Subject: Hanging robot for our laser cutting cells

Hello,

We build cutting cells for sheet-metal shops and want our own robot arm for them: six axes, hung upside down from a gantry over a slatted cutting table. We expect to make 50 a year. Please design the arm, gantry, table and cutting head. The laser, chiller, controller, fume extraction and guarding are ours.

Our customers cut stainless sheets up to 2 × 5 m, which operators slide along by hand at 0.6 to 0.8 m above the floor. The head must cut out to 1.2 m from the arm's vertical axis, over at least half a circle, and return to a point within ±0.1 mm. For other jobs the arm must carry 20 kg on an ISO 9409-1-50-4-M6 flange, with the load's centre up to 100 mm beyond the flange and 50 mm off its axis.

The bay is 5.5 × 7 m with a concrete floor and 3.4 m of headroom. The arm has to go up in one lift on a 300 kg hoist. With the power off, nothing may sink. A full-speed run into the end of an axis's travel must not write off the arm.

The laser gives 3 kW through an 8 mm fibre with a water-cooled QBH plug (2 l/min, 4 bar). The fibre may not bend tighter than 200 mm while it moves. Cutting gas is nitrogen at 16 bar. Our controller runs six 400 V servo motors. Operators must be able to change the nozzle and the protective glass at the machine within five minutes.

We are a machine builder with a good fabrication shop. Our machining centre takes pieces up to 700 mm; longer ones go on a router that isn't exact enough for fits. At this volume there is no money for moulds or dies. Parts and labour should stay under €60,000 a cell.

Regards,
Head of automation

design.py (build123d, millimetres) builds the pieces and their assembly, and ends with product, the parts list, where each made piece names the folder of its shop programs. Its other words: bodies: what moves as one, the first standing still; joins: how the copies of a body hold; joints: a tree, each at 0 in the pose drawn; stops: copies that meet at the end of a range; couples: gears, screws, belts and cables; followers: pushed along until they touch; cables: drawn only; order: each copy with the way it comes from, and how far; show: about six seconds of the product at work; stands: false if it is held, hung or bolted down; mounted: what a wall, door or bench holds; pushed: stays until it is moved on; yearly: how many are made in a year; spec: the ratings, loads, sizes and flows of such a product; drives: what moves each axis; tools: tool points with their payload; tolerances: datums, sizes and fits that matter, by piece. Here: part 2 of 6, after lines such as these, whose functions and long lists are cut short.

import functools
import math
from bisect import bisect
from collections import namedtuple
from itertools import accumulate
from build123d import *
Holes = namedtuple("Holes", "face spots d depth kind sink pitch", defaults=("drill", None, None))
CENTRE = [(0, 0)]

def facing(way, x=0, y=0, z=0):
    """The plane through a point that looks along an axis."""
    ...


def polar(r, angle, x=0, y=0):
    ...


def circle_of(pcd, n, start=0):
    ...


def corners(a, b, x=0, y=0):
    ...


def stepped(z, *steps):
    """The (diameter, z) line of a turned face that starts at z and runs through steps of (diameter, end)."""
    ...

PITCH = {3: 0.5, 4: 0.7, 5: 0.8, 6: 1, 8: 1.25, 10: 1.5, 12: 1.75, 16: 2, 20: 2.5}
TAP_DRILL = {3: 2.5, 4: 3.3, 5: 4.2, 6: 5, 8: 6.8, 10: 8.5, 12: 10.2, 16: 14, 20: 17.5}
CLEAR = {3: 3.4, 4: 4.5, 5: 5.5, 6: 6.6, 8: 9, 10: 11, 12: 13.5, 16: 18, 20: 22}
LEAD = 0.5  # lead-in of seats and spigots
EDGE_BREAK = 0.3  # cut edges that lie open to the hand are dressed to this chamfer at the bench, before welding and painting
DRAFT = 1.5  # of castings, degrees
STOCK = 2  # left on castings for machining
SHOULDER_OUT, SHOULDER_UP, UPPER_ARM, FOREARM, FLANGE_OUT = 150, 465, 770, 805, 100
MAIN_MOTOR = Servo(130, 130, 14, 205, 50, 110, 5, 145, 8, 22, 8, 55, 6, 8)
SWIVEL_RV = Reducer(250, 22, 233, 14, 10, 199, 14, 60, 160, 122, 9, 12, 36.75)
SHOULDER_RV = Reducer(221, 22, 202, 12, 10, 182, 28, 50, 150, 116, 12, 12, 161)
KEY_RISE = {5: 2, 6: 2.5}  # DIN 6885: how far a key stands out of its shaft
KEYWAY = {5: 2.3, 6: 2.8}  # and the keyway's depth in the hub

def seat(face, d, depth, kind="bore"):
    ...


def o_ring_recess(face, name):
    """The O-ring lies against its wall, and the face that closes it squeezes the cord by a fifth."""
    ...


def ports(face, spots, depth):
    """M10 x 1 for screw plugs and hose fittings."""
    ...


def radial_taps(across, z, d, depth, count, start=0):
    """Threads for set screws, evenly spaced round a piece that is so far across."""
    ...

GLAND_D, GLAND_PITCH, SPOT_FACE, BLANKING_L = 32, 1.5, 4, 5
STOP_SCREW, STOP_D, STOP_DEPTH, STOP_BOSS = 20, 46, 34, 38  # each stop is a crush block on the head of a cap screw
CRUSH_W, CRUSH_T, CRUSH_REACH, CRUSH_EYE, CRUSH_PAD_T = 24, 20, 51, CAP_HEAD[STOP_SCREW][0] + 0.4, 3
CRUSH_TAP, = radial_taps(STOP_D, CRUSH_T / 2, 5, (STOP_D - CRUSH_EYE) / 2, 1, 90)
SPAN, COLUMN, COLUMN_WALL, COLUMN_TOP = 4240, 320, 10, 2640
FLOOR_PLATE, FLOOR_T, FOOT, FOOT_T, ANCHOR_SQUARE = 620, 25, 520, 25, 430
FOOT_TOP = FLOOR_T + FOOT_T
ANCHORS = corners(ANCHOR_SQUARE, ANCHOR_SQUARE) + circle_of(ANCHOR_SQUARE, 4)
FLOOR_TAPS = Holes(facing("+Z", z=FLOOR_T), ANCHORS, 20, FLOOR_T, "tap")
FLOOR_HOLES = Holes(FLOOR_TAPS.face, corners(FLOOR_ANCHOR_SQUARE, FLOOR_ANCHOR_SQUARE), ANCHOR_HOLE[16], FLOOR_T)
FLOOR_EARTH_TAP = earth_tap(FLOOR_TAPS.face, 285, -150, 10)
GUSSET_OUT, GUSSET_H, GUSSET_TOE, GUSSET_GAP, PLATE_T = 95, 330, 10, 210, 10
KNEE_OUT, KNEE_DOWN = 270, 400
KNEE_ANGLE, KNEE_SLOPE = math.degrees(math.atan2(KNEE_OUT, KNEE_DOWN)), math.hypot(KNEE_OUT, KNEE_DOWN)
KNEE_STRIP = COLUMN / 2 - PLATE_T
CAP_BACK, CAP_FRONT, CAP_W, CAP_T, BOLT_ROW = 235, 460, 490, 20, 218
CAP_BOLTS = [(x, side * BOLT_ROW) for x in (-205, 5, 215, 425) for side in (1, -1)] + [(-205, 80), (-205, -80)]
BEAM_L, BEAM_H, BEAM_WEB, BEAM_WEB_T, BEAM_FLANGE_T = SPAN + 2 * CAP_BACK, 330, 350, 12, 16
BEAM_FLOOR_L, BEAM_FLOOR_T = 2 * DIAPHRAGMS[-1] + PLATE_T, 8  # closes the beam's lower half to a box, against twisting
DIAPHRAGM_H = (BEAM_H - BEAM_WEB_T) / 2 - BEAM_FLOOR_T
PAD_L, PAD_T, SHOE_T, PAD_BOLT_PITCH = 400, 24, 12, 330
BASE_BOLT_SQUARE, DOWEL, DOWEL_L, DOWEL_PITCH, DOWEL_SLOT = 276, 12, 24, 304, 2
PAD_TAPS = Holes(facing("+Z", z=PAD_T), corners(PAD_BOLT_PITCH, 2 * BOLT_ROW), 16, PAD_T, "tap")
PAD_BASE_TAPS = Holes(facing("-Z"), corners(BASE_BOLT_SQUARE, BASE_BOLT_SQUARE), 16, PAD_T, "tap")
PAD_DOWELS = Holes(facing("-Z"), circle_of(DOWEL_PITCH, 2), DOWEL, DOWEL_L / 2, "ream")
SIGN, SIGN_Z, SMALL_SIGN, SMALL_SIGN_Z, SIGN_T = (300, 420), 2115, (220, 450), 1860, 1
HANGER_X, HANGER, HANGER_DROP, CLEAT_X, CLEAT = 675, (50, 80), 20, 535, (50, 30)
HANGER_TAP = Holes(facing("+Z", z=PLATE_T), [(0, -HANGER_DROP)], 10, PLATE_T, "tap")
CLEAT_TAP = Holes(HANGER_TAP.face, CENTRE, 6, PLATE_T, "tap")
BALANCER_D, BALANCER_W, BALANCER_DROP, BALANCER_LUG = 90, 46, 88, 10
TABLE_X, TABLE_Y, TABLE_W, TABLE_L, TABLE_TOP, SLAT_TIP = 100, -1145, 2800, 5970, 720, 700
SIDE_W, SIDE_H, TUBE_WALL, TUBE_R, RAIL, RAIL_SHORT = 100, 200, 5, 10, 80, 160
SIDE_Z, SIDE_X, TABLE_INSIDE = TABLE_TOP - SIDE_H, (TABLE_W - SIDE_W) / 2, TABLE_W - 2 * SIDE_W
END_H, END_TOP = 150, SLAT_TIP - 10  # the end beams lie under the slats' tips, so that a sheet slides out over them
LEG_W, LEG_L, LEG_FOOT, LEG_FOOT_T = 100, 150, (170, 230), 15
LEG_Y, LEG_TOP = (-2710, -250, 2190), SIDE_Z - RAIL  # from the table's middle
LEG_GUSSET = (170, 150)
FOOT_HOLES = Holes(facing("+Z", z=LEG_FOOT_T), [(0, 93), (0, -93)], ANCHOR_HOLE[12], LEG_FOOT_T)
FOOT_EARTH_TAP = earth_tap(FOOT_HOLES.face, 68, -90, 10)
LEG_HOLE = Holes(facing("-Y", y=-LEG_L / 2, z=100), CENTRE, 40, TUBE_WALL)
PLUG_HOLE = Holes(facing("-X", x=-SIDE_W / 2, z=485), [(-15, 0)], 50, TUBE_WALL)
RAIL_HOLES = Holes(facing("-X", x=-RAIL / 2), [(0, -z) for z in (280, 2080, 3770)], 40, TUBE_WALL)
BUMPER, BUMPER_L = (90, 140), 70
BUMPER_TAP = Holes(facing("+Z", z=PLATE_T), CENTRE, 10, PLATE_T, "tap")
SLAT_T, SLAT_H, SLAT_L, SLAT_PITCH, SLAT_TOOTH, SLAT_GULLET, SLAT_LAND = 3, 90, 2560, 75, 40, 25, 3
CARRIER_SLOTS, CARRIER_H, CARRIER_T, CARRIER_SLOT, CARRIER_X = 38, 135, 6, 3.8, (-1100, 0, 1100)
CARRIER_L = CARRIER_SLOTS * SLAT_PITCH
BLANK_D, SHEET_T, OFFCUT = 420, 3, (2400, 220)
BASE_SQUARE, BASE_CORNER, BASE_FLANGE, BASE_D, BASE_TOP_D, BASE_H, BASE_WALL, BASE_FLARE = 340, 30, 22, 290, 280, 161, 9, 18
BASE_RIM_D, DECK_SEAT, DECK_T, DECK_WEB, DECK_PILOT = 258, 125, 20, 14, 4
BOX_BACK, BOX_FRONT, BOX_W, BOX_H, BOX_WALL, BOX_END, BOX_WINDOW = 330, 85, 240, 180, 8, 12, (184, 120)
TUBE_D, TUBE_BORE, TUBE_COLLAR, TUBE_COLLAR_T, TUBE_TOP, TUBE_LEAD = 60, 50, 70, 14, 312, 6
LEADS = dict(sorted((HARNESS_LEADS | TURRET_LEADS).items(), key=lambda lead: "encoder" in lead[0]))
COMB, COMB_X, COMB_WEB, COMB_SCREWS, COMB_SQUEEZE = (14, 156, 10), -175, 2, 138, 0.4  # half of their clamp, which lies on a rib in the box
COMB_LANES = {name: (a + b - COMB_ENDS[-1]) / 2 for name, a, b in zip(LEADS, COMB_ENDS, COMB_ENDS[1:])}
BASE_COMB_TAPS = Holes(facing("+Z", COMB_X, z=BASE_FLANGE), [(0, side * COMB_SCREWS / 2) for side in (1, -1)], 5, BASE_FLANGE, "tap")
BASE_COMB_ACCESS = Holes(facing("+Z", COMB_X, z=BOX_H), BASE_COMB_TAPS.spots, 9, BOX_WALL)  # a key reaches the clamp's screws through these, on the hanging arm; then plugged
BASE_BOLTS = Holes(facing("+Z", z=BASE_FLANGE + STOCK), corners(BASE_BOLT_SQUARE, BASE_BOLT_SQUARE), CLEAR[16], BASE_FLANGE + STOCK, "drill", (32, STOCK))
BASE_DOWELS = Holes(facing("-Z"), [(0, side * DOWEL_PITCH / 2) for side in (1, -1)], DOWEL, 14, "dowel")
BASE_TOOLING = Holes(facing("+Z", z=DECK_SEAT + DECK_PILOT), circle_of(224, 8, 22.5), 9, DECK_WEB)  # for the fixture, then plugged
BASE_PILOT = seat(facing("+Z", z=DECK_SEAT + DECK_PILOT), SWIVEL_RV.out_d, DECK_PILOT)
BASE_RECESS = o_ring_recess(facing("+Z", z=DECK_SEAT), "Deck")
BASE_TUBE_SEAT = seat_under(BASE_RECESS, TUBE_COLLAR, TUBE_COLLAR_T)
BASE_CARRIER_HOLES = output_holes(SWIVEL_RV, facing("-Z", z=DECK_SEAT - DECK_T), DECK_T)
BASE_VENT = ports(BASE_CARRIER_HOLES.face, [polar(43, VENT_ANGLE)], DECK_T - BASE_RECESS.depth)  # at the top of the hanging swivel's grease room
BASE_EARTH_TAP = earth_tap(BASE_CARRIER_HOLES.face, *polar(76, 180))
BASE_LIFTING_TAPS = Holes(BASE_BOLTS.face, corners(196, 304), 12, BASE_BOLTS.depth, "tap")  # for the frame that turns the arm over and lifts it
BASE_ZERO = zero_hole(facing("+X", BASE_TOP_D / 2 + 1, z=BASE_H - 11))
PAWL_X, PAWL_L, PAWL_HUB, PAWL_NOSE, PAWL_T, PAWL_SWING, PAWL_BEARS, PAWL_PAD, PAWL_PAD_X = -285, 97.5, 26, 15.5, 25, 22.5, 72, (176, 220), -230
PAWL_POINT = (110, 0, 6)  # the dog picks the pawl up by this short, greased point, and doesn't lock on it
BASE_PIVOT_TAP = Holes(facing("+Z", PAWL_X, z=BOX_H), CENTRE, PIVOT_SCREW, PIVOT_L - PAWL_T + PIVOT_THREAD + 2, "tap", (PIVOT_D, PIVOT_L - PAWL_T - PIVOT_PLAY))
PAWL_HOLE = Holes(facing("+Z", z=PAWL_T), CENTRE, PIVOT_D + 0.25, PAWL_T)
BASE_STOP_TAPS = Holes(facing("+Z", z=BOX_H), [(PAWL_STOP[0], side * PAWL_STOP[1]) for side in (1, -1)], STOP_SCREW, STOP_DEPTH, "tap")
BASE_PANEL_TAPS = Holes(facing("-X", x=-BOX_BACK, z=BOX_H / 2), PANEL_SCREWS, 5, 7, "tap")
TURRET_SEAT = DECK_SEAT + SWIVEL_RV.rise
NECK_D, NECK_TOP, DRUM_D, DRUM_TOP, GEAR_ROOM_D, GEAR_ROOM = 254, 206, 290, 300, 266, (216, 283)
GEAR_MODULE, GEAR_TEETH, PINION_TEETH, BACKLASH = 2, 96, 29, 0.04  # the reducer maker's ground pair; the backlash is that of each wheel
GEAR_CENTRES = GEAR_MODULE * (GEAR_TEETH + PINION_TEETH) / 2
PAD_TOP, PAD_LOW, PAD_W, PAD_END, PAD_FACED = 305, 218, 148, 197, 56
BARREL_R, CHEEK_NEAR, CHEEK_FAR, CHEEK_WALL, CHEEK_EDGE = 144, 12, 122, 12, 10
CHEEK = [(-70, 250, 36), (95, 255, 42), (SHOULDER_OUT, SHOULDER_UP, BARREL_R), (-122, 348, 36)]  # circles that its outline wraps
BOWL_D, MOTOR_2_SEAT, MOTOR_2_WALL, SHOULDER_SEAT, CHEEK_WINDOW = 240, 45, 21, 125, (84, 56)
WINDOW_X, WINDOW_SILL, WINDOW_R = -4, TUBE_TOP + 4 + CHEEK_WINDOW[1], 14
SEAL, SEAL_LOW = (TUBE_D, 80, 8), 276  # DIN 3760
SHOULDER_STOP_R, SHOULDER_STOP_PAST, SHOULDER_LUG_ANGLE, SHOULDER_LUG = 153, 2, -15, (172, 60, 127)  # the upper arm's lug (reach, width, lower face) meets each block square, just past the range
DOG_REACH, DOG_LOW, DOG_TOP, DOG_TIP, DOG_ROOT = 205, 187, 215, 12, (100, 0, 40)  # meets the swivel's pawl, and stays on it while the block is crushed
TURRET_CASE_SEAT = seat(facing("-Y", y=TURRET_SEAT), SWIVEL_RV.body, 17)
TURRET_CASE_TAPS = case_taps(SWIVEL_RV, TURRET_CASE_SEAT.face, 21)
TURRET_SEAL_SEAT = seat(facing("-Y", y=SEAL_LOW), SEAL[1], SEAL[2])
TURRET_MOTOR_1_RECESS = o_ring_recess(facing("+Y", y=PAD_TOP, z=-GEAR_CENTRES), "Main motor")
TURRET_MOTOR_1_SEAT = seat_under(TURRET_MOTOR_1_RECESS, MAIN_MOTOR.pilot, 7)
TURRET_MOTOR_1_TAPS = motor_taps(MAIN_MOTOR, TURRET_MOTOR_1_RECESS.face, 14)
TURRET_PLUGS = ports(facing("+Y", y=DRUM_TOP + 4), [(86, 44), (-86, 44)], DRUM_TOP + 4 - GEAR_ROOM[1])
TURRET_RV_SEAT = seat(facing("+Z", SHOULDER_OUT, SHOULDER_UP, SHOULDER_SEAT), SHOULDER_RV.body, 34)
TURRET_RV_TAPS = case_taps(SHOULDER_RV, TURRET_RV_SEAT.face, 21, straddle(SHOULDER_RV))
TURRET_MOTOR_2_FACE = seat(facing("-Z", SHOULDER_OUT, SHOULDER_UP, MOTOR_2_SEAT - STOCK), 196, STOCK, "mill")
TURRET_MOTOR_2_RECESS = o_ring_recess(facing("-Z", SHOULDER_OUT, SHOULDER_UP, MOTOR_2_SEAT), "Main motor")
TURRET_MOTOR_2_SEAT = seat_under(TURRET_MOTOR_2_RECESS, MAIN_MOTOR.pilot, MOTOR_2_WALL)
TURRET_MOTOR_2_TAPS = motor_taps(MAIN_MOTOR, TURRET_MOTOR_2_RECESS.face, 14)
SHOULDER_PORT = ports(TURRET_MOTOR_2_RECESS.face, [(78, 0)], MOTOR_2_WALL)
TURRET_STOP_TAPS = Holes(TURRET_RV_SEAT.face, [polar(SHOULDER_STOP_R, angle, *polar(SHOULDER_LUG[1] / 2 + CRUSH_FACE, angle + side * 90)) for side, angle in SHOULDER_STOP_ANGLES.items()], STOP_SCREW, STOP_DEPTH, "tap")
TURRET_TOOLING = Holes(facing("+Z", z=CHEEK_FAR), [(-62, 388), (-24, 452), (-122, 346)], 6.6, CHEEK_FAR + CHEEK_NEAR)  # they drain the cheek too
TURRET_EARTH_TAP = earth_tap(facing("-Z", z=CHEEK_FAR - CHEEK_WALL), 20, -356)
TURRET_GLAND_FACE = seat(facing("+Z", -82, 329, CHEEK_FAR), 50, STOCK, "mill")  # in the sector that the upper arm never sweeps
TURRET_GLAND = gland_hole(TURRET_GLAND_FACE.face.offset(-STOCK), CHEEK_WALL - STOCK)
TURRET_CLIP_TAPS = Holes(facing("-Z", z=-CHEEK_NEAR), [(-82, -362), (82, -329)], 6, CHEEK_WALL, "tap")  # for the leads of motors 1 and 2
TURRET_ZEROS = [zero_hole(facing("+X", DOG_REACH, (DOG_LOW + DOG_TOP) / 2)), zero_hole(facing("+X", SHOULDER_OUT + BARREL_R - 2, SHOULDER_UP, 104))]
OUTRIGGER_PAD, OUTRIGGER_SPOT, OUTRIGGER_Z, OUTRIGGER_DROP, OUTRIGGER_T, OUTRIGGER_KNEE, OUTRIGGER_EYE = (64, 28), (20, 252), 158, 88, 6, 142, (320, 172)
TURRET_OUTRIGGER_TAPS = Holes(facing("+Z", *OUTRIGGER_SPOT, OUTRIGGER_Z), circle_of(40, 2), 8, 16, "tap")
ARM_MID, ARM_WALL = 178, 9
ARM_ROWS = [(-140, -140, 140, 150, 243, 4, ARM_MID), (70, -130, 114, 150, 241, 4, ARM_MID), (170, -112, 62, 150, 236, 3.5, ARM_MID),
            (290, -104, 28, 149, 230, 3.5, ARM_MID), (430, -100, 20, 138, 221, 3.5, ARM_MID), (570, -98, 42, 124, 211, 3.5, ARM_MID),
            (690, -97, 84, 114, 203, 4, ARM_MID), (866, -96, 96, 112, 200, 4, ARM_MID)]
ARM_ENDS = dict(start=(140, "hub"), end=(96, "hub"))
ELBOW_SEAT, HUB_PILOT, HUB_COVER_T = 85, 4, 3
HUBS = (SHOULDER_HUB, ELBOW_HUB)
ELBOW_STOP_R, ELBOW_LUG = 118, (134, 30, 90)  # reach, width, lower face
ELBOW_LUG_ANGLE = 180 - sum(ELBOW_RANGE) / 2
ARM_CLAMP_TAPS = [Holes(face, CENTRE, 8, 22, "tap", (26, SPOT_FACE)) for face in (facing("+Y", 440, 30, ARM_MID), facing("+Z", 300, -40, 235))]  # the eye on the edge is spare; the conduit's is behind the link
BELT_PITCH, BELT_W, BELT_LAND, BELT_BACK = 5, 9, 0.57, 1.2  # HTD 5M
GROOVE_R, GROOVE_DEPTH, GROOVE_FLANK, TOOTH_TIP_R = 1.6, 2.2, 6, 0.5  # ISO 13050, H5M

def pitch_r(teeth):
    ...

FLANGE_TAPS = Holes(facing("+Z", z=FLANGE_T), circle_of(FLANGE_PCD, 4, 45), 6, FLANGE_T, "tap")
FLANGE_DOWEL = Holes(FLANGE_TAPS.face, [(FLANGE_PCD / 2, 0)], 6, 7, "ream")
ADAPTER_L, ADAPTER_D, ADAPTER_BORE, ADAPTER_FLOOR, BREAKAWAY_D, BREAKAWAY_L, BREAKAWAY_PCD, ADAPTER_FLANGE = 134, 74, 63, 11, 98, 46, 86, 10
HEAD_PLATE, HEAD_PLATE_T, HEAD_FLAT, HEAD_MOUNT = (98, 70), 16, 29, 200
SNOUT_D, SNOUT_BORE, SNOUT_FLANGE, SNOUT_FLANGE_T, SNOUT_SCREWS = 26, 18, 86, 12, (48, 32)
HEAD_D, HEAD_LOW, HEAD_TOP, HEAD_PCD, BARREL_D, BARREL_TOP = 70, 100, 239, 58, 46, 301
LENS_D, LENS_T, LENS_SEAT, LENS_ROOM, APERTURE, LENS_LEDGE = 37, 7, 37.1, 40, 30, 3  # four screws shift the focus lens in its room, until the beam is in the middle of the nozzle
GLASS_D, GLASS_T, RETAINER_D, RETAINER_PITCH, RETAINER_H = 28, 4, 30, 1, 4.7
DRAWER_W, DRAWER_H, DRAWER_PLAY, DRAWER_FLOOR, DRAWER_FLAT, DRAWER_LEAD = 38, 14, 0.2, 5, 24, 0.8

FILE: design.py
FRONT, FRONT_T, FRONT_SCREWS, FOAM_T, FOAM_SQUEEZED = (48, 38), 5, [(16, 13), (-16, -13)], 3, 2
FACE_SEAL, FACE_SEAL_FREE, FACE_SEAL_LIP = (20, 26, 2.5), (26.2, 2.9), 0.5  # bore, outside and height as fitted; outside and height when free
DRAWER_LOW, GLASS_Z, DRAWER_MID, DRAWER_TOP, DRAWER_OUT = HEAD_LOW + DRAWER_PLAY, HEAD_LOW + DRAWER_FLOOR, HEAD_LOW + DRAWER_H / 2, HEAD_LOW + DRAWER_H, DRAWER_FLAT + FOAM_SQUEEZED
FIBRE_PCD, FIBRE_SOCKET_L, FIBRE_PLUG_L, FIBRE_PLUG_IN, AMPLIFIER = 56, 50, 75, 40, (38, 74, 22)
# The focus ring screws the slide with the fibre's socket up and down; the focus moves 2.25 times as far, 0.25 for each tick. A thumb screw then locks the slide against one side of its guide
SLIDE_TOP, SLIDE_DISC, SLIDE_DISC_T, SLIDE_GUIDE, SLIDE_BORE, SLIDE_THREAD, SLIDE_PITCH, SLIDE_TRAVEL = 335, 84, 10, 34, 26, 36, 1, 4
RING_D, RING_LOW, RING_TOP, RING_TICKS, TICK_L, TICK_DEPTH = 58, 285.5, 319, 9, 6, 0.3
RING_GROOVE, RING_GROOVE_Z, FRICTION_Z, KEY_SCREW_Z, KEY_WAY_DEPTH, LOCK_Z, LOCK_L = (42, 4.1), 295, 288.5, 281, 2, 278, 10
COLLIMATOR_F, FOCUS_F, STAND_OFF, FOCUS_DEPTH, GLASS_SHIFT = 100, 150, 1, 2, 1  # as drawn the focus lies so deep in the sheet; the cover glass moves it out by its shift
COLLIMATOR_Z = SLIDE_TOP + FIBRE_SOCKET_L - FIBRE_PLUG_IN - COLLIMATOR_F - LENS_T / 2
FOCUS_Z = FOCUS_F + GLASS_SHIFT - STAND_OFF - FOCUS_DEPTH - LENS_T / 2
ADAPTER_HOLES = Holes(facing("+Z", z=ADAPTER_FLOOR), FLANGE_TAPS.spots, CLEAR[6], ADAPTER_FLOOR)
ADAPTER_DOWEL = Holes(facing("-Z"), FLANGE_DOWEL.spots, 6.1, ADAPTER_FLOOR, "ream")
ADAPTER_FLANGE_HOLES = Holes(facing("+Z", z=ADAPTER_L), circle_of(BREAKAWAY_PCD, 4, 45), CLEAR[6], ADAPTER_FLANGE)
ADAPTER_FLANGE_DOWEL = Holes(ADAPTER_FLANGE_HOLES.face, [(0, BREAKAWAY_PCD / 2)], 6, ADAPTER_FLANGE, "dowel")
HEAD_PLATE_HOLES = Holes(facing("+Z", z=HEAD_PLATE_T), corners(80, 28), CLEAR[6], HEAD_PLATE_T, "drill", (11, 7))
HEAD_PLATE_DOWELS = [Holes(facing("-Z"), [(30, 26), (-30, -26)], 6, 7, "dowel"), Holes(HEAD_PLATE_HOLES.face, [(0, 25), (0, -25)], 6, 7, "dowel")]  # to the breakaway, and to the body
HEAD_PLATE_PORTS = [ports(facing(way, x, z=HEAD_PLATE_T / 2), CENTRE, 9) for way, x in (("+X", HEAD_PLATE[0] / 2), ("-X", -HEAD_PLATE[0] / 2))]  # cooling water runs through the plate
HEAD_PLATE_WAYS = [port._replace(d=9, depth=HEAD_PLATE[0] / 2 + 1, kind="drill") for port in HEAD_PLATE_PORTS]
BREAKAWAY_TAPS = [Holes(facing("-Z"), ADAPTER_FLANGE_HOLES.spots, 6, 12, "tap"), Holes(facing("+Z", z=BREAKAWAY_L), HEAD_PLATE_HOLES.spots, 6, 13, "tap")]
BREAKAWAY_DOWELS = [Holes(taps.face, spots, 6, 6, "ream") for taps, spots in zip(BREAKAWAY_TAPS, ([(BREAKAWAY_PCD / 2, 0)], [(x, -y) for x, y in HEAD_PLATE_DOWELS[0].spots]))]
HEAD_PLATE_BODY_HOLES = Holes(facing("-Z"), corners(24, 50), CLEAR[5], HEAD_PLATE_T, "drill", (9.5, 6))
HEAD_MOUNT_TAPS = Holes(facing("-X", -HEAD_FLAT, z=HEAD_MOUNT), HEAD_PLATE_BODY_HOLES.spots, 5, 8, "tap")
HEAD_MOUNT_DOWELS = Holes(HEAD_MOUNT_TAPS.face, HEAD_PLATE_DOWELS[1].spots, 6, 6, "ream")
HEAD_AMPLIFIER_TAPS = Holes(facing("+X", HEAD_FLAT, z=HEAD_MOUNT), [(12, 28), (-12, -28)], 4, 9, "tap")
HEAD_END_TAPS = [Holes(facing("-Z", z=HEAD_LOW), corners(*SNOUT_SCREWS), 4, 10, "tap"), Holes(facing("+Z", z=HEAD_TOP), circle_of(HEAD_PCD, 4, 45), 4, 10, "tap")]
SNOUT_HOLES = Holes(facing("+Z", z=HEAD_LOW), HEAD_END_TAPS[0].spots, CLEAR[4], SNOUT_FLANGE_T)
HEAD_SNOUT_DOWELS = Holes(HEAD_END_TAPS[0].face, circle_of(SNOUT_SCREWS[0], 2), 4, 6, "ream")
SNOUT_DOWELS = Holes(SNOUT_HOLES.face, HEAD_SNOUT_DOWELS.spots, HEAD_SNOUT_DOWELS.d, 7, "dowel")
SNOUT_SEAL_SEAT = seat(SNOUT_HOLES.face, FACE_SEAL[1], FACE_SEAL[2] - DRAWER_PLAY, "mill")
HEAD_DRAWER_TAP, SNOUT_DRAWER_TAP = (Holes(facing("-Y", y=-DRAWER_FLAT, z=DRAWER_MID), [spot], 4, 11, "tap") for spot in FRONT_SCREWS)
DRAWER_THREAD = Holes(facing("+Z", z=DRAWER_TOP), CENTRE, RETAINER_D, 4.5, "tap", None, RETAINER_PITCH)
DRAWER_TAPS = Holes(facing("-Y", y=-DRAWER_OUT, z=DRAWER_MID), circle_of(20, 2), 3, 7, "tap")
FRONT_HOLES = [Holes(facing("+Z", z=FRONT_T), spots, CLEAR[d], FRONT_T) for spots, d in ((FRONT_SCREWS, HEAD_DRAWER_TAP.d), (DRAWER_TAPS.spots, DRAWER_TAPS.d))]
RETAINER_HOLES = Holes(facing("+Z", z=RETAINER_H), circle_of(25.5, 2), 1.5, 2.5)  # for a pin key
DRAWER_SEAT = seat(DRAWER_THREAD.face, GLASS_D + 0.1, DRAWER_TOP - GLASS_Z, "mill")
DRAWER_RECESS = o_ring_recess(facing("+Z", z=GLASS_Z), "Glass")
DRAWER_APERTURE = seat(DRAWER_THREAD.face, SNOUT_BORE, DRAWER_H, "drill")
HEAD_LENS_ROOM = seat(facing("+Z", z=HEAD_TOP), LENS_ROOM, HEAD_TOP - FOCUS_Z)
HEAD_CENTRING_TAPS = radial_taps(HEAD_D, FOCUS_Z + LENS_T / 2, 4, (HEAD_D - LENS_ROOM) / 2, 4, 45)
RING_TAPS = radial_taps(RING_D, RING_GROOVE_Z, 4, (RING_D - BARREL_D) / 2, 3, 90)
BARREL_KEY_TAP, = radial_taps(BARREL_D, KEY_SCREW_Z, 3, (BARREL_D - SLIDE_GUIDE) / 2, 1)
BARREL_LOCK_TAP, = radial_taps(BARREL_D, LOCK_Z, 4, BARREL_KEY_TAP.depth, 1, -90)
SNOUT_GAS_PORT = Holes(facing("+Y", y=SNOUT_FLANGE / 2, z=HEAD_LOW - SNOUT_FLANGE_T / 2), CENTRE, 5, 9, "tap", (10, 1))
SNOUT_GAS_WAY = SNOUT_GAS_PORT._replace(d=4, depth=(SNOUT_FLANGE - SNOUT_BORE) / 2 + 1, kind="drill", sink=None)
BARREL_HOLES = Holes(facing("-Z", z=HEAD_TOP), HEAD_END_TAPS[1].spots, CLEAR[4], 8)
SLIDE_TAPS = Holes(facing("+Z", z=SLIDE_TOP), circle_of(FIBRE_PCD, 4, 45), 4, SLIDE_DISC_T, "tap")
# A yoke on two posts takes the conduit's pull and twist into the head plate, so that the fibre goes slack into its plug
POST_HEX, POST_L, POST_PITCH, YOKE_T = 14, 260, 80, 5
HEAD_PLATE_POST_TAPS = Holes(facing("+Y", y=HEAD_PLATE[1] / 2, z=HEAD_PLATE_T / 2), circle_of(POST_PITCH, 2), 6, 11, "tap")
POST_TAPS = [Holes(face, CENTRE, 6, 14, "tap") for face in (facing("-Z"), facing("+Z", z=POST_L))]
YOKE_Z = HEAD_MOUNT + HEAD_PLATE[1] / 2 + POST_L
YOKE_HOLES = Holes(facing("+Z", z=YOKE_T), [(-HEAD_FLAT - HEAD_PLATE_T / 2, side * POST_PITCH / 2) for side in (1, -1)], CLEAR[6], YOKE_T)


# ---- Lofted skins


def section(x, y0, y1, z0, z1, n, mid, slope):
    """The outline across X at x: y0 to y1 wide at height mid, z0 to z1 high. n: 2 an ellipse, 3 full, 6 nearly square; (above, below) if they differ. Both halves lean in from mid by slope, the draft."""
    y, half, edges = (y0 + y1) / 2, (y1 - y0) / 2, []
    for high, power in zip((z1 - mid, z0 - mid), n if isinstance(n, tuple) else (n, n)):
        lean = min(slope * abs(high), 0.6 * half)
        turns = [k * math.pi / 400 for k in range(401)]
        rise = [abs(math.sin(t)) ** (2 / power) if 0 < k < 400 else 0 for k, t in enumerate(turns)]
        fine = [Vector(x, y + (half - lean * r) * math.copysign(abs(math.cos(t)) ** (2 / power), math.cos(t)), mid + high * r) for t, r in zip(turns, rise)]
        run = [0, *accumulate((b - a).length for a, b in zip(fine, fine[1:]))]
        spots = [(bisect(run, s := run[-1] * k / 12) - 1, s) for k in range(1, 12)]
        points = [fine[0], *(fine[i] + (fine[i + 1] - fine[i]) * ((s - run[i]) / (run[i + 1] - run[i])) for i, s in spots), fine[-1]]
        ways = [Vector(0, -lean, way * high).normalized() * (run[-1] / 12) for way in (1, -1)]
        edges.append(Edge.make_spline(points, ways, parameters=list(range(13)), scale=False))
    return Wire(edges)


def rounded(s, depth, how):
    """Rows that close the end s over depth: a "dome", or a "hub" that is round about z."""
    x, y0, y1, z0, z1, n, mid = s
    y, out = (y0 + y1) / 2, []
    for f in (0.12, 0.2, 0.3, 0.4, 0.5, 0.6, 0.7, 0.8, 0.87, 0.93, 0.97, 0.99, 1):
        fy, fz = {"dome": (f, f), "hub": (f, (1 - (1 - f * f) ** 2) ** 0.25)}[how]
        out.append((x + depth * (1 - math.sqrt(1 - f * f)), y + (y0 - y) * fy, y + (y1 - y) * fy, mid + (z0 - mid) * fz, mid + (z1 - mid) * fz, n, mid))
    return out


def even(rows):
    """Rows at even steps, on curves that pass through the given ones and never overshoot them: a loft through uneven sections bulges."""
    flat = [(*r[:5], *(r[5] if isinstance(r[5], tuple) else (r[5], r[5])), r[6]) for r in rows]
    steps = [math.hypot(b[0] - a[0], max(abs(v - u) for u, v in zip(a[1:5], b[1:5]))) for a, b in zip(flat, flat[1:])]
    rates = [[(v - u) / h for u, v in zip(a, b)] for a, b, h in zip(flat, flat[1:], steps)]
    slopes = [rates[0], *([2 * p * q / (p + q) if p * q > 0 else 0 for p, q in zip(a, b)] for a, b in zip(rates, rates[1:])), rates[-1]]
    out, count = [], min(max(round(sum(steps) / 15), 20), 40)
    for i in range(count):
        s, k = i * sum(steps) / (count - 1), 0
        while k < len(steps) - 1 and s > steps[k]:
            s, k = s - steps[k], k + 1
        t, h = s / steps[k], steps[k]
        r = [(1 + 2 * t) * (1 - t) ** 2 * a + t * (1 - t) ** 2 * h * p + t * t * (3 - 2 * t) * b + t * t * (t - 1) * h * q for a, b, p, q in zip(flat[k], flat[k + 1], slopes[k], slopes[k + 1])]
        out.append((*r[:5], (r[5], r[6]), r[7]))
    return out


def laid(rows, wall, start, end, past):
    rows = [(*r[:5], r[5] if len(r) > 5 else 2.5, r[6] if len(r) > 6 else (r[3] + r[4]) / 2) for r in rows]
    if wall:
        slope = lambda k, i: (rows[min(k + 1, len(rows) - 1)][i] - rows[max(k - 1, 0)][i]) / (rows[min(k + 1, len(rows) - 1)][0] - rows[max(k - 1, 0)][0])
        rows = [(r[0], *(r[i] + wall * math.hypot(1, slope(k, i)) * (1 if i % 2 else -1) for i in range(1, 5)), *r[5:]) for k, r in enumerate(rows)]
    for way, how in ((1, start), (-1, end)):
        first, rest = (rows[0], rows[1:]) if way > 0 else (rows[-1], rows[-2::-1])
        first = (first[0] + way * (wall if how else -past * bool(wall)), *first[1:])
        rows = ((rounded(first, way * max(how[0] - wall, 1), how[1]) if how else [first]) + rest)[::way]
    return even(rows)


def body(rows, wall=0.0, start=None, end=None, past=1.0):
    """A smooth solid along X through rows (x, y0, y1, z0, z1, n, mid). start, end: (depth, "dome" or "hub") closes that end. With wall: the room inside it."""
    rows = laid(rows, wall, start, end, past)
    near = [(rows[max(k - 1, 0)], rows[min(k + 1, len(rows) - 1)]) for k in range(len(rows))]
    steep = [min(math.hypot(1, max(abs(b[1] - a[1]), abs(b[2] - a[2])) / (b[0] - a[0])), 4) for a, b in near]
    return Solid.make_loft([section(*r, math.tan(math.radians(DRAFT)) * s) for r, s in zip(rows, steep)])


# ---- Features

UP, DOWN = (Align.CENTER, Align.CENTER, Align.MIN), (Align.CENTER, Align.CENTER, Align.MAX)
CUT = Mode.SUBTRACT


def post(d, z0, z1, face=Plane.XY, at=(0, 0), draft=0, mode=Mode.ADD):
    """A round boss or hole from z0 to z1 over a face, d across at z0, narrowing by its draft."""
    far = d - 2 * abs(z1 - z0) * math.tan(math.radians(draft))
    with Locations(Location(face) * Pos(*at, min(z0, z1))):
        if draft:
            Cone(*((d / 2, far / 2) if z1 > z0 else (far / 2, d / 2)), abs(z1 - z0), align=UP, mode=mode)
        else:
            Cylinder(d / 2, abs(z1 - z0), align=UP, mode=mode)


def block(x0, x1, y0, y1, z0, z1, mode=Mode.ADD):
    with Locations(((x0 + x1) / 2, (y0 + y1) / 2, (z0 + z1) / 2)):
        Box(abs(x1 - x0), abs(y1 - y0), abs(z1 - z0), mode=mode)


def slab(w, h, r, z0, z1, face=Plane.XY, at=(0, 0), draft=0, mode=Mode.ADD):
    """A pad or pocket with round corners from z0 to z1 over a face."""
    with BuildSketch(face.offset(z0)) as plan:
        with Locations(at):
            RectangleRounded(w, h, r)
    extrude(plan.sketch, amount=z1 - z0, taper=draft, mode=mode)


def tap_drill(holes):
    return holes.d - holes.pitch if holes.pitch else TAP_DRILL[holes.d]


def tap_run(holes):
    """How far the tap drill goes past the thread."""
    return 3 * (holes.pitch or PITCH[holes.d])


def slot_ends(holes):
    spot = Vector(holes.spots[-1])
    return [spot + spot.normalized() * end * DOWEL_SLOT / 2 for end in (1, -1)]


def drill(*patterns):
    for holes in patterns:
        if holes.kind == "dowel":
            with BuildSketch(holes.face) as slot:
                SlotCenterPoint(holes.spots[-1], slot_ends(holes)[0], holes.d)
            extrude(slot.sketch, amount=-holes.depth, mode=CUT)
            holes = holes._replace(spots=holes.spots[:-1])
        if not holes.spots:
            continue
        with Locations(*(Location(holes.face) * Pos(x, y) for x, y in holes.spots)):
            Cylinder(holes.d / 2, holes.depth, align=DOWN, mode=CUT)
            if holes.kind == "tap":
                Cylinder(tap_drill(holes) / 2, holes.depth + tap_run(holes), align=DOWN, mode=CUT)
            if holes.kind == "bore":
                Cone(holes.d / 2, holes.d / 2 + LEAD, LEAD, align=DOWN, mode=CUT)
            if holes.sink:
                Cylinder(holes.sink[0] / 2, holes.sink[1], align=DOWN, mode=CUT)
            if holes.kind == "jig":
                with Locations((0, 0, -holes.sink[1])):
                    Cone(0, holes.sink[0] / 2, holes.sink[0] / 2 / math.tan(math.radians(59)), align=DOWN, mode=CUT)


def outline_of(outside, inside=(), edge=0.4):
    """The half section (radius, z) of a turned piece from the (diameter, z) lines of its outside and bore, with its square edges chamfered."""
    loop = [(d / 2, z) for d, z in [*outside, *(inside[::-1] or [(0, outside[-1][1]), (0, outside[0][1])])]]
    out = []
    for before, here, after in zip(loop[-1:] + loop[:-1], loop, loop[1:] + loop[:1]):
        a, b = Vector(here) - Vector(before), Vector(after) - Vector(here)
        if edge and here[0] and min(a.length, b.length) > 2.2 * edge and a.normalized().cross(b.normalized()).Z > 0.99:
            out += [tuple(Vector(here) - a.normalized() * edge)[:2], tuple(Vector(here) + b.normalized() * edge)[:2]]
        else:
            out.append(here)
    return out


def turn(outside, inside=(), edge=0.4, face=Plane.XY, mode=Mode.ADD):
    with BuildSketch(Plane(face.origin, x_dir=face.x_dir, z_dir=-face.y_dir)) as half:
        Polygon(*outline_of(outside, inside, edge), align=None)
    revolve(half.sketch, Axis(face.origin, face.z_dir), mode=mode)


def ring(bore, d, z0, z1, edge=0, mode=Mode.ADD):
    turn(stepped(z0, (d, z1)), stepped(z0, (bore, z1)), edge, mode=mode)


def wrapped(circles, less=0):
    """The face inside a band that is drawn round circles (x, y, r), listed anticlockwise."""
    circles = [(x, y, r - less) for x, y, r in circles]
    normals = [math.degrees(math.atan2(b[1] - a[1], b[0] - a[0]) - math.acos((a[2] - b[2]) / math.dist(a[:2], b[:2]))) for a, b in zip(circles, circles[1:] + circles[:1])]
    edges = []
    for k, (x, y, r) in enumerate(circles):
        start, end, (x2, y2, r2) = normals[k - 1], normals[k], circles[(k + 1) % len(circles)]
        edges += [Edge.make_three_point_arc(*(polar(r, a, x, y) for a in (start, start + (end - start) % 360 / 2, end))), Edge.make_line(polar(r, end, x, y), polar(r2, end, x2, y2))]
    return Face(Wire(edges))


def keyed_bore(motor, z0, z1):
    post(motor.shaft, z0, z1, mode=CUT)
    block(0, motor.shaft / 2 + KEYWAY[motor.key], -motor.key / 2, motor.key / 2, z0, z1, CUT)


def shaft_key(motor, z0, z1):
    block(0, motor.shaft / 2 + KEY_RISE[motor.key], -motor.key / 2, motor.key / 2, z0, z1)


def flank_angle(module, teeth, r, backlash):
    """Half the angle of a 20 degree involute tooth at radius r, in degrees."""
    involute = lambda a: math.tan(a) - a
    pitch, base = module * teeth / 2, module * teeth / 2 * math.cos(math.radians(20))
    return math.degrees((math.pi * module / 2 - backlash) / (2 * pitch) + involute(math.radians(20)) - involute(math.acos(min(base / r, 1))))


def spur_face(module, teeth):
    root, tip = module * (teeth / 2 - 1.25), module * (teeth / 2 + 1)
    flank = [(r, flank_angle(module, teeth, r, BACKLASH)) for r in (root + (tip - root) * k / 5 for k in range(6))]
    edges = []
    for k in range(teeth):
        at, step = 360 * k / teeth, 360 / teeth
        rise, fall = [polar(r, at - a) for r, a in flank], [polar(r, at + a) for r, a in flank[::-1]]
        edges += [Edge.make_spline(rise), Edge.make_line(rise[-1], fall[0]), Edge.make_spline(fall), Edge.make_line(fall[-1], polar(root, at + step - flank[0][1]))]
    return Face(Wire(edges))


def belt_teeth(teeth):
    """The outline of a pulley: round grooves whose flanks open outward, between rounded tips."""
    tip = pitch_r(teeth) - BELT_LAND
    root = tip - GROOVE_DEPTH + GROOVE_R
    groove = wrapped([(root, 0, GROOVE_R), (root + GROOVE_DEPTH, 0, GROOVE_R + GROOVE_DEPTH * math.sin(math.radians(GROOVE_FLANK)))])
    wheel = Face(Wire.make_circle(tip)) - [Rot(0, 0, 360 * k / teeth) * groove for k in range(teeth)]
    wheel = wheel.face().fillet_2d(TOOTH_TIP_R, [corner for corner in wheel.vertices() if math.isclose(math.hypot(corner.X, corner.Y), tip, abs_tol=0.001)])
    return Rot(0, 0, 180 / teeth) * wheel


# ---- Portal


def break_edges(piece):
    """Chamfers the outline at both ends of an extrusion."""
    levels = piece.edges().group_by(Axis.Z)
    chamfer(levels[0] + levels[-1], EDGE_BREAK)


def outer_edges(piece, *planes):
    """The outlines of a piece's faces that lie in these planes."""
    return list(dict.fromkeys(edge for plane in planes for face in piece.faces().filter_by(plane) if abs(plane.to_local_coords(face.center()).Z) < 0.01 for edge in face.outer_wire().edges()))


def plate(w, h, t, *patterns, r=0, dressed=False):
    with BuildPart() as piece:
        with BuildSketch():
            RectangleRounded(w, h, r) if r else Rectangle(w, h)
        extrude(amount=t)
        if dressed:
            break_edges(piece)
        drill(*patterns)
    return piece.part


def gusset(out, high, dressed=False):
    with BuildPart() as piece:
        with BuildSketch():
            Polygon((0, 0), (out, 0), (out, GUSSET_TOE), (GUSSET_TOE, high), (0, high), align=None)
        extrude(amount=PLATE_T)
        if dressed:
            break_edges(piece)
    return piece.part


def box_section(w, h, length, *patterns, dressed=False):
    with BuildPart() as piece:
        with BuildSketch():
            RectangleRounded(w, h, TUBE_R)
            RectangleRounded(w - 2 * TUBE_WALL, h - 2 * TUBE_WALL, TUBE_R - TUBE_WALL, mode=CUT)
        extrude(amount=length)
        drill(*patterns)
        if dressed:
            break_edges(piece)
            for holes in patterns:
                chamfer(piece.edges().filter_by(GeomType.CIRCLE).filter_by(lambda edge: math.isclose(edge.radius, holes.d / 2)), EDGE_BREAK)
    return piece.part


def make_floor_plate():
    return plate(FLOOR_PLATE, FLOOR_PLATE, FLOOR_T, FLOOR_TAPS, FLOOR_HOLES, FLOOR_EARTH_TAP, r=10, dressed=True)


def make_foot_plate():
    return plate(FOOT, FOOT, FOOT_T, Holes(facing("+Z", z=FOOT_T), ANCHORS, 26, FOOT_T), r=10, dressed=True)


def make_column_half():
    with BuildPart() as half:
        with BuildSketch():
            Rectangle(COLUMN, COLUMN / 2, align=(Align.CENTER, Align.MIN))
            with Locations((0, COLUMN_WALL)):
                Rectangle(COLUMN - 2 * COLUMN_WALL, COLUMN / 2, align=(Align.CENTER, Align.MIN), mode=CUT)
        extrude(amount=COLUMN_TOP - FOOT_TOP)
    return half.part


def make_foot_gusset():
    return gusset(GUSSET_OUT, GUSSET_H, dressed=True)


def make_knee_side():
    with BuildPart() as side:
        with BuildSketch():
            Polygon((0, 0), (0, -KNEE_DOWN), (KNEE_OUT, 0), align=None)
        extrude(amount=PLATE_T)
        break_edges(side)
    return side.part


def make_knee_strip():
    lean = math.tan(math.radians(KNEE_ANGLE))
    with BuildPart() as strip:
        with BuildSketch(Plane.XZ):
            Polygon((0, 0), (0, KNEE_SLOPE), (-PLATE_T, KNEE_SLOPE - PLATE_T * lean), (-PLATE_T, PLATE_T / lean), align=None)
        extrude(amount=KNEE_STRIP / 2, both=True)
    return strip.part


def make_cap_plate():
    with BuildPart() as cap:
        slab(CAP_BACK + CAP_FRONT, CAP_W, 5, 0, CAP_T, at=((CAP_FRONT - CAP_BACK) / 2, 0))
        break_edges(cap)
        drill(Holes(facing("+Z", z=CAP_T), CAP_BOLTS, CLEAR[16], CAP_T))
    return cap.part


def make_beam_flange():
    return plate(BEAM_H, BEAM_FLANGE_T, BEAM_L, dressed=True)


def make_beam_web():
    return plate(BEAM_WEB, BEAM_WEB_T, BEAM_L, dressed=True)


def make_beam_floor():
    return plate(BEAM_WEB, BEAM_FLOOR_T, BEAM_FLOOR_L)


def make_diaphragm():
    return plate(BEAM_WEB, DIAPHRAGM_H, PLATE_T)

def make_pad_shoe():
    return plate(PAD_L, CAP_W, SHOE_T, Holes(facing("+Z", z=SHOE_T), PAD_TAPS.spots, CLEAR[16], SHOE_T), r=5, dressed=True)


def make_robot_pad():
    return plate(PAD_L, CAP_W, PAD_T, PAD_TAPS, PAD_BASE_TAPS, PAD_DOWELS, r=5, dressed=True)


def make_warning_sign():
    return plate(*SIGN, SIGN_T, r=4, dressed=True)


def make_small_sign():
    return plate(*SMALL_SIGN, SIGN_T, r=4, dressed=True)


def make_hanger_bracket():
    return plate(*HANGER, PLATE_T, HANGER_TAP, r=12)


def make_lead_cleat():
    return plate(*CLEAT, PLATE_T, CLEAT_TAP, r=6)


def make_balancer():
    with BuildPart() as case:
        post(BALANCER_D, 0, BALANCER_W, at=(0, -BALANCER_DROP))
        fillet(case.edges().filter_by(GeomType.CIRCLE), 10)
        extrude(wrapped([(0, 0, 14), (0, -BALANCER_DROP, 26)]), amount=BALANCER_LUG, dir=(0, 0, 1))
        post(34, 0, BALANCER_W + 6, at=(0, -BALANCER_DROP))  # tension knob
        slab(46, 22, 8, 12, 34, at=(-BALANCER_D / 2, -BALANCER_DROP - 22))  # rope guide
        post(CLEAR[10], 0, BALANCER_LUG, mode=CUT)
    return case.part


# ---- Table


def make_side_beam():
    return box_section(SIDE_W, SIDE_H, TABLE_L, PLUG_HOLE)


def make_end_beam():
    return box_section(SIDE_W, END_H, TABLE_INSIDE, dressed=True)


def make_rail():
    return box_section(RAIL, RAIL, TABLE_L - RAIL_SHORT, RAIL_HOLES, dressed=True)


def make_cross_member():
    return box_section(RAIL, RAIL, 2 * SIDE_X - RAIL)


def make_leg():
    return box_section(LEG_W, LEG_L, LEG_TOP - LEG_FOOT_T, LEG_HOLE, dressed=True)


def make_leg_foot():
    return plate(*LEG_FOOT, LEG_FOOT_T, FOOT_HOLES, FOOT_EARTH_TAP, r=10)


def make_leg_gusset():
    return gusset(*LEG_GUSSET)


def make_end_plate():
    return plate(SIDE_W, SIDE_H, PLATE_T, BUMPER_TAP, r=TUBE_R)


def make_slat_carrier():
    with BuildPart() as carrier:
        with BuildSketch():
            Rectangle(CARRIER_L, CARRIER_H, align=(Align.MIN, Align.MIN))
            with Locations(*(((k + 0.5) * SLAT_PITCH, SLAT_TIP - SLAT_H - SIDE_Z) for k in range(CARRIER_SLOTS))):
                Rectangle(CARRIER_SLOT, CARRIER_H, align=(Align.CENTER, Align.MIN), mode=CUT)
        extrude(amount=CARRIER_T)
        break_edges(carrier)
    return carrier.part


def make_slat():
    tips = [SLAT_L - SLAT_TOOTH / 2 - k * SLAT_TOOTH for k in range(SLAT_L // SLAT_TOOTH)]
    teeth = [p for x in tips for p in ((x + SLAT_LAND / 2, SLAT_H), (x - SLAT_LAND / 2, SLAT_H), (x - SLAT_TOOTH / 2, SLAT_H - SLAT_GULLET))]
    with BuildPart() as slat:
        with BuildSketch():
            Polygon((0, 0), (SLAT_L, 0), (SLAT_L, SLAT_H - SLAT_GULLET), *teeth, align=None)
        extrude(amount=SLAT_T)
        break_edges(slat)
    return slat.part


def make_end_bumper():
    with BuildPart() as bumper:
        slab(*BUMPER, 10, 0, BUMPER_L)
        drill(Holes(facing("+Z", z=BUMPER_L), CENTRE, CLEAR[BUMPER_TAP.d], BUMPER_L, "drill", (22, BUMPER_L - 20)))
    return bumper.part


def make_hole_plug():
    with BuildPart() as plug:
        turn(stepped(-10, (PLUG_HOLE.d + 0.8, 0), (70, 4)), edge=1)
    return plug.part


def make_blank():
    with BuildPart() as blank:
        post(BLANK_D, 0, SHEET_T)
    return blank.part


def make_offcut():
    return plate(*OFFCUT, SHEET_T)


# ---- Base


@functools.cache
def base_skin():
    flange = BASE_FLANGE + STOCK
    with BuildPart() as skin:
        slab(BOX_BACK + 10 - BOX_FRONT, BOX_W, 10, -STOCK, BOX_H, at=(-(BOX_BACK + 10 + BOX_FRONT) / 2, 0), draft=DRAFT)
        fillet(skin.edges().group_by(Axis.Z)[-1], 4)
        slab(50, BOX_W, 10, -STOCK, BASE_H - STOCK, at=(-BOX_FRONT, 0), draft=DRAFT)  # the box's sides run into the drum
        slab(*PAWL_PAD, 10, BOX_H - 1, BOX_H + STOCK, at=(PAWL_PAD_X, 0), draft=DRAFT)
        post(BASE_TOP_D + 6, BOX_H + STOCK, BASE_H + STOCK, draft=3, mode=CUT)  # room for the turret's neck
        slab(BASE_SQUARE, BASE_SQUARE, BASE_CORNER, -STOCK, flange, draft=DRAFT)
        with BuildSketch(Plane.XZ):
            with BuildLine():
                side = Polyline((BASE_D / 2, flange + BASE_FLARE), (BASE_TOP_D / 2, BASE_H + STOCK), (0, BASE_H + STOCK), (0, 0), (BASE_D / 2 + BASE_FLARE, 0), (BASE_D / 2 + BASE_FLARE, flange))
                RadiusArc(side @ 1, side @ 0, BASE_FLARE + 1)
            make_face()
        revolve(axis=Axis.Z)
        post(BASE_RIM_D + 3, BOX_H, DECK_SEAT + DECK_PILOT, draft=DRAFT, mode=CUT)
    return skin.part


@functools.cache
def base_room():
    """The hollow under the deck and in the connector box."""
    ceiling, back, front = DECK_SEAT + DECK_PILOT - DECK_WEB, BOX_BACK - BOX_END, BOX_FRONT + 40
    with BuildPart() as box:
        slab(back - front, BOX_W - 2 * BOX_WALL - 4, 4, BOX_WALL, BOX_H - BOX_WALL, at=(-(back + front) / 2, 0), draft=1)
        post(BASE_D + 14, 0, BOX_H, mode=CUT)
        slab(COMB[0] + 2, COMB[1] + 2, 4, 0, BASE_FLANGE, at=(COMB_X, 0), draft=DRAFT, mode=CUT)
        for holes in (BASE_PIVOT_TAP, BASE_STOP_TAPS):
            for spot in holes.spots:
                post(STOP_BOSS, 0, -holes.depth - 12, holes.face, spot, DRAFT, CUT)
    with BuildPart() as room:
        post(BASE_D - 2 * BASE_WALL, -STOCK, ceiling, draft=2)
        fillet(room.edges().group_by(Axis.Z)[-1], 8)
        post(170, ceiling, DECK_SEAT - DECK_T - STOCK, draft=20, mode=CUT)  # boss for the carrier screws
        add(box.part)
        slab(140, BOX_W - 2 * BOX_WALL - 60, 10, BASE_FLANGE, ceiling - 10, at=(-144, 0))
        slab(*BOX_WINDOW, 10, -BOX_END - 6, STOCK, BASE_PANEL_TAPS.face)
        post(TUBE_D, ceiling - 20, DECK_SEAT + DECK_PILOT)
    return room.part


def make_base():
    with BuildPart() as base:
        add(base_skin())
        add(base_room(), mode=CUT)
        split(bisect_by=BASE_PANEL_TAPS.face, keep=Keep.BOTTOM)
        split(bisect_by=Plane.XY)
        post(BASE_TOP_D + 2, BASE_H, BASE_H + STOCK, mode=CUT)
        split(bisect_by=BASE_STOP_TAPS.face, keep=Keep.BOTTOM)
        chamfer(outer_edges(base, Plane.XY, BASE_PANEL_TAPS.face), EDGE_BREAK)
        chamfer(base.edges().filter_by_position(Axis.Z, BASE_H - 0.01, BASE_H + 0.01).sort_by(SortBy.LENGTH)[-2:], EDGE_BREAK)
        post(172, 0, DECK_SEAT - DECK_T, mode=CUT)
        drill(BASE_BOLTS, BASE_DOWELS, BASE_TOOLING, BASE_PILOT, BASE_RECESS, BASE_TUBE_SEAT, BASE_CARRIER_HOLES, BASE_PANEL_TAPS)
        drill(BASE_COMB_TAPS, BASE_COMB_ACCESS, BASE_VENT, BASE_EARTH_TAP, BASE_LIFTING_TAPS, BASE_ZERO, BASE_PIVOT_TAP, BASE_STOP_TAPS)
    return base.part


def make_stop_pawl():
    nose = (PAWL_L, 0, PAWL_NOSE)
    with BuildPart() as pawl:
        extrude(wrapped([(0, 0, PAWL_HUB), nose, PAWL_POINT, nose]), amount=PAWL_T, dir=(0, 0, 1))
        drill(PAWL_HOLE)
    return pawl.part


def make_crush_block():
    """Its eye lies over the stop screw's head, and a set screw keeps its nose, along +x, square to what strikes it."""
    with BuildPart() as stop:
        with BuildSketch():
            Circle(STOP_D / 2)
            Rectangle(CRUSH_REACH, CRUSH_W, align=(Align.MIN, Align.CENTER))
            Circle(CRUSH_EYE / 2, mode=CUT)
        extrude(amount=CRUSH_T)
        drill(CRUSH_TAP)
    return stop.part


def make_lead_clamp():
    """One of two like halves, which lie face to face on z = 0 and squeeze each lead's jacket."""
    with BuildPart() as half:
        slab(*COMB[:2], 3, 0, COMB[2])
        for name, y in COMB_LANES.items():
            post(LEADS[name][0] - COMB_SQUEEZE, -COMB[0], COMB[0], facing("+X"), (y, 0), mode=CUT)
        drill(Holes(facing("-Z"), BASE_COMB_TAPS.spots, CLEAR[5], COMB[2]))
    return half.part


# ---- Turret


@functools.cache
def turret_skin():
    axis_1, raw_top = facing("+Y"), PAD_TOP + STOCK + PAD_END * math.tan(math.radians(DRAFT))
    with BuildPart() as cheek:
        extrude(wrapped(CHEEK), amount=CHEEK_FAR, dir=(0, 0, 1), taper=DRAFT)
        extrude(wrapped(CHEEK), amount=CHEEK_NEAR, dir=(0, 0, -1), taper=DRAFT)
        fillet(cheek.edges().group_by(Axis.Z)[0] + cheek.edges().group_by(Axis.Z)[-1], CHEEK_EDGE)
    with BuildPart() as pad:
        slab(PAD_W, raw_top - PAD_LOW, 8, 0, -PAD_END, at=(0, (raw_top + PAD_LOW) / 2), draft=DRAFT)
        fillet(pad.edges().group_by(Axis.Z)[0], 2)
    with BuildPart() as dog:
        for way in (1, -1):
            slab(DOG_REACH, DOG_TOP - DOG_LOW, 3, 0, way * DOG_ROOT[2], at=(DOG_REACH / 2 + DOG_TIP, (DOG_LOW + DOG_TOP) / 2), draft=DRAFT)
        extrude(axis_1 * wrapped([DOG_ROOT, (DOG_REACH - DOG_TIP, 0, DOG_TIP)]), amount=DRUM_TOP, dir=(0, 1, 0), mode=Mode.INTERSECT)
    with BuildPart() as skin:
        turn([(NECK_D, TURRET_SEAT - STOCK), (NECK_D, NECK_TOP - 3), (DRUM_D - 10, NECK_TOP), (DRUM_D, NECK_TOP + 6), (DRUM_D, DRUM_TOP - 10), (DRUM_D - 16, DRUM_TOP - 2), (20, DRUM_TOP + 6)], edge=0, face=axis_1)
        add(cheek.part)
        add(pad.part)
        post(SHOULDER_RV.od + 8, CHEEK_FAR - 1, SHOULDER_SEAT + STOCK, at=(SHOULDER_OUT, SHOULDER_UP), draft=10)
        for spot in TURRET_STOP_TAPS.spots:
            post(STOP_D + 2, CHEEK_FAR - SHOULDER_SEAT - 1, STOCK, TURRET_STOP_TAPS.face, spot, 10)
        slab(*OUTRIGGER_PAD, 6, CHEEK_FAR - OUTRIGGER_Z, STOCK, TURRET_OUTRIGGER_TAPS.face, draft=DRAFT)
        add(dog.part)
    return skin.part


@functools.cache
def turret_rooms():
    """The gear room, the shoulder's grease room and the hollow in the cheek."""
    axis_1, axis_2, (floor, ceiling) = facing("+Y"), facing("+Z", SHOULDER_OUT, SHOULDER_UP), GEAR_ROOM
    mouth, throat, wall = SWIVEL_RV.body - 2 * STOCK, SHOULDER_RV.body - 2 * STOCK, MOTOR_2_SEAT + MOTOR_2_WALL
    with BuildPart() as gears:
        turn([(mouth, TURRET_SEAT - STOCK), (mouth, TURRET_SEAT + 15), (mouth + 9, TURRET_SEAT + 15), (mouth + 9, floor), (GEAR_ROOM_D - 20, floor), (GEAR_ROOM_D, floor + 10), (GEAR_ROOM_D, ceiling - 8),
              (GEAR_ROOM_D - 16, ceiling), (112, ceiling), (100, SEAL_LOW - STOCK), (TUBE_D + 8, SEAL_LOW - STOCK), (TUBE_D + 8, TUBE_TOP + 8)], edge=0, face=axis_1)
        slab(112, 110, 30, PAD_LOW + 14, ceiling, axis_1, at=(0, GEAR_CENTRES))
        post(MAIN_MOTOR.pilot - 8, ceiling - 1, PAD_TOP + 8, axis_1, at=(0, GEAR_CENTRES))
    with BuildPart() as grease:
        turn([(BOWL_D, -CHEEK_NEAR), (BOWL_D - 8, MOTOR_2_SEAT - 10), (BOWL_D - 24, MOTOR_2_SEAT - STOCK), (MAIN_MOTOR.pilot - 8, MOTOR_2_SEAT - STOCK), (MAIN_MOTOR.pilot - 8, wall), (170, wall), (190, 56), (246, 56),
              (256, 62), (256, 86), (246, 92), (throat, 92), (throat, SHOULDER_SEAT + STOCK)], edge=0, face=axis_2)
    with BuildPart() as hollow:
        extrude(Pos(0, 0, CHEEK_WALL - CHEEK_NEAR) * wrapped(CHEEK, CHEEK_WALL + 2), amount=CHEEK_FAR + CHEEK_NEAR - 2 * CHEEK_WALL, dir=(0, 0, 1))
        post(2 * BARREL_R - 6, -20, CHEEK_FAR, axis_2, mode=CUT)
        block(-200, 400, 0, PAD_TOP + 1, -20, CHEEK_FAR, CUT)
        block(150, 400, 0, 700, -20, CHEEK_FAR, CUT)
        post(36, CHEEK_WALL - CHEEK_NEAR, CHEEK_FAR - CHEEK_WALL, at=(163, 306))
        for spot in TURRET_STOP_TAPS.spots:
            post(STOP_BOSS, -STOP_DEPTH - 14, 0, TURRET_STOP_TAPS.face, spot, mode=CUT)
        slab(*CHEEK_WINDOW, WINDOW_R, -CHEEK_NEAR, 4, at=(WINDOW_X, WINDOW_SILL - CHEEK_WINDOW[1] / 2))
    return gears.part, grease.part, hollow.part


def make_turret():
    with BuildPart() as turret:
        add(turret_skin())
        add(turret_rooms(), mode=CUT)
        post(NECK_D + 4, 0, STOCK, TURRET_CASE_SEAT.face, mode=CUT)
        post(104, 0, STOCK, TURRET_SEAL_SEAT.face, mode=CUT)
        block(-PAD_W / 2, PAD_W / 2, PAD_TOP, PAD_TOP + 10, -PAD_END, -PAD_FACED, CUT)
        post(SHOULDER_RV.od + 12, 0, STOCK, TURRET_RV_SEAT.face, mode=CUT)
        for spot in TURRET_STOP_TAPS.spots:
            post(STOP_D + 4, 0, 3 * STOCK, TURRET_RV_SEAT.face, spot, mode=CUT)
        slab(*OUTRIGGER_PAD, 6, 0, STOCK, TURRET_OUTRIGGER_TAPS.face, mode=CUT)
        chamfer(outer_edges(turret, TURRET_CASE_SEAT.face), EDGE_BREAK)
        chamfer([edge for edge in outer_edges(turret, facing("+Y", y=PAD_TOP)) if edge.center().Z < -PAD_FACED - 1], EDGE_BREAK)
        drill(TURRET_CASE_SEAT, TURRET_CASE_TAPS, TURRET_SEAL_SEAT, TURRET_MOTOR_1_RECESS, TURRET_MOTOR_1_SEAT, TURRET_MOTOR_1_TAPS, TURRET_PLUGS)
        drill(TURRET_RV_SEAT, TURRET_RV_TAPS, TURRET_MOTOR_2_FACE, TURRET_MOTOR_2_RECESS, TURRET_MOTOR_2_SEAT, TURRET_MOTOR_2_TAPS, SHOULDER_PORT)
        drill(TURRET_STOP_TAPS, TURRET_TOOLING, TURRET_EARTH_TAP, TURRET_GLAND_FACE, TURRET_GLAND, TURRET_CLIP_TAPS, TURRET_OUTRIGGER_TAPS, *TURRET_ZEROS)
    return turret.part


# ---- Upper arm


@functools.cache
def upper_arm_skin():
    with BuildPart() as skin:
        add(body(ARM_ROWS, **ARM_ENDS))
        for hub, (reach, wide, low), angle in zip(HUBS, (SHOULDER_LUG, ELBOW_LUG), (SHOULDER_LUG_ANGLE, ELBOW_LUG_ANGLE)):
            post(hub.skirt_d, ARM_MID - 4, hub.skirt_z, at=(hub.x, 0), draft=DRAFT)
            post(hub.boss_d, ARM_MID + 4, hub.top + STOCK, at=(hub.x, 0), draft=DRAFT)
            slab(reach - 60, wide + 2, 5, ARM_MID - 8, low, Plane(Pos(hub.x, 0) * Rot(0, 0, angle)), (reach / 2 + 30, 0), DRAFT)  # stop lug
            post(hub.unit.od + 10, min(hub.skirt_z, low), hub.seat - HUB_PILOT, at=(hub.x, 0), draft=DRAFT, mode=CUT)
        for holes in ARM_CLAMP_TAPS:
            post(holes.sink[0] - 2, -holes.depth, -SPOT_FACE, holes.face)
    return skin.part
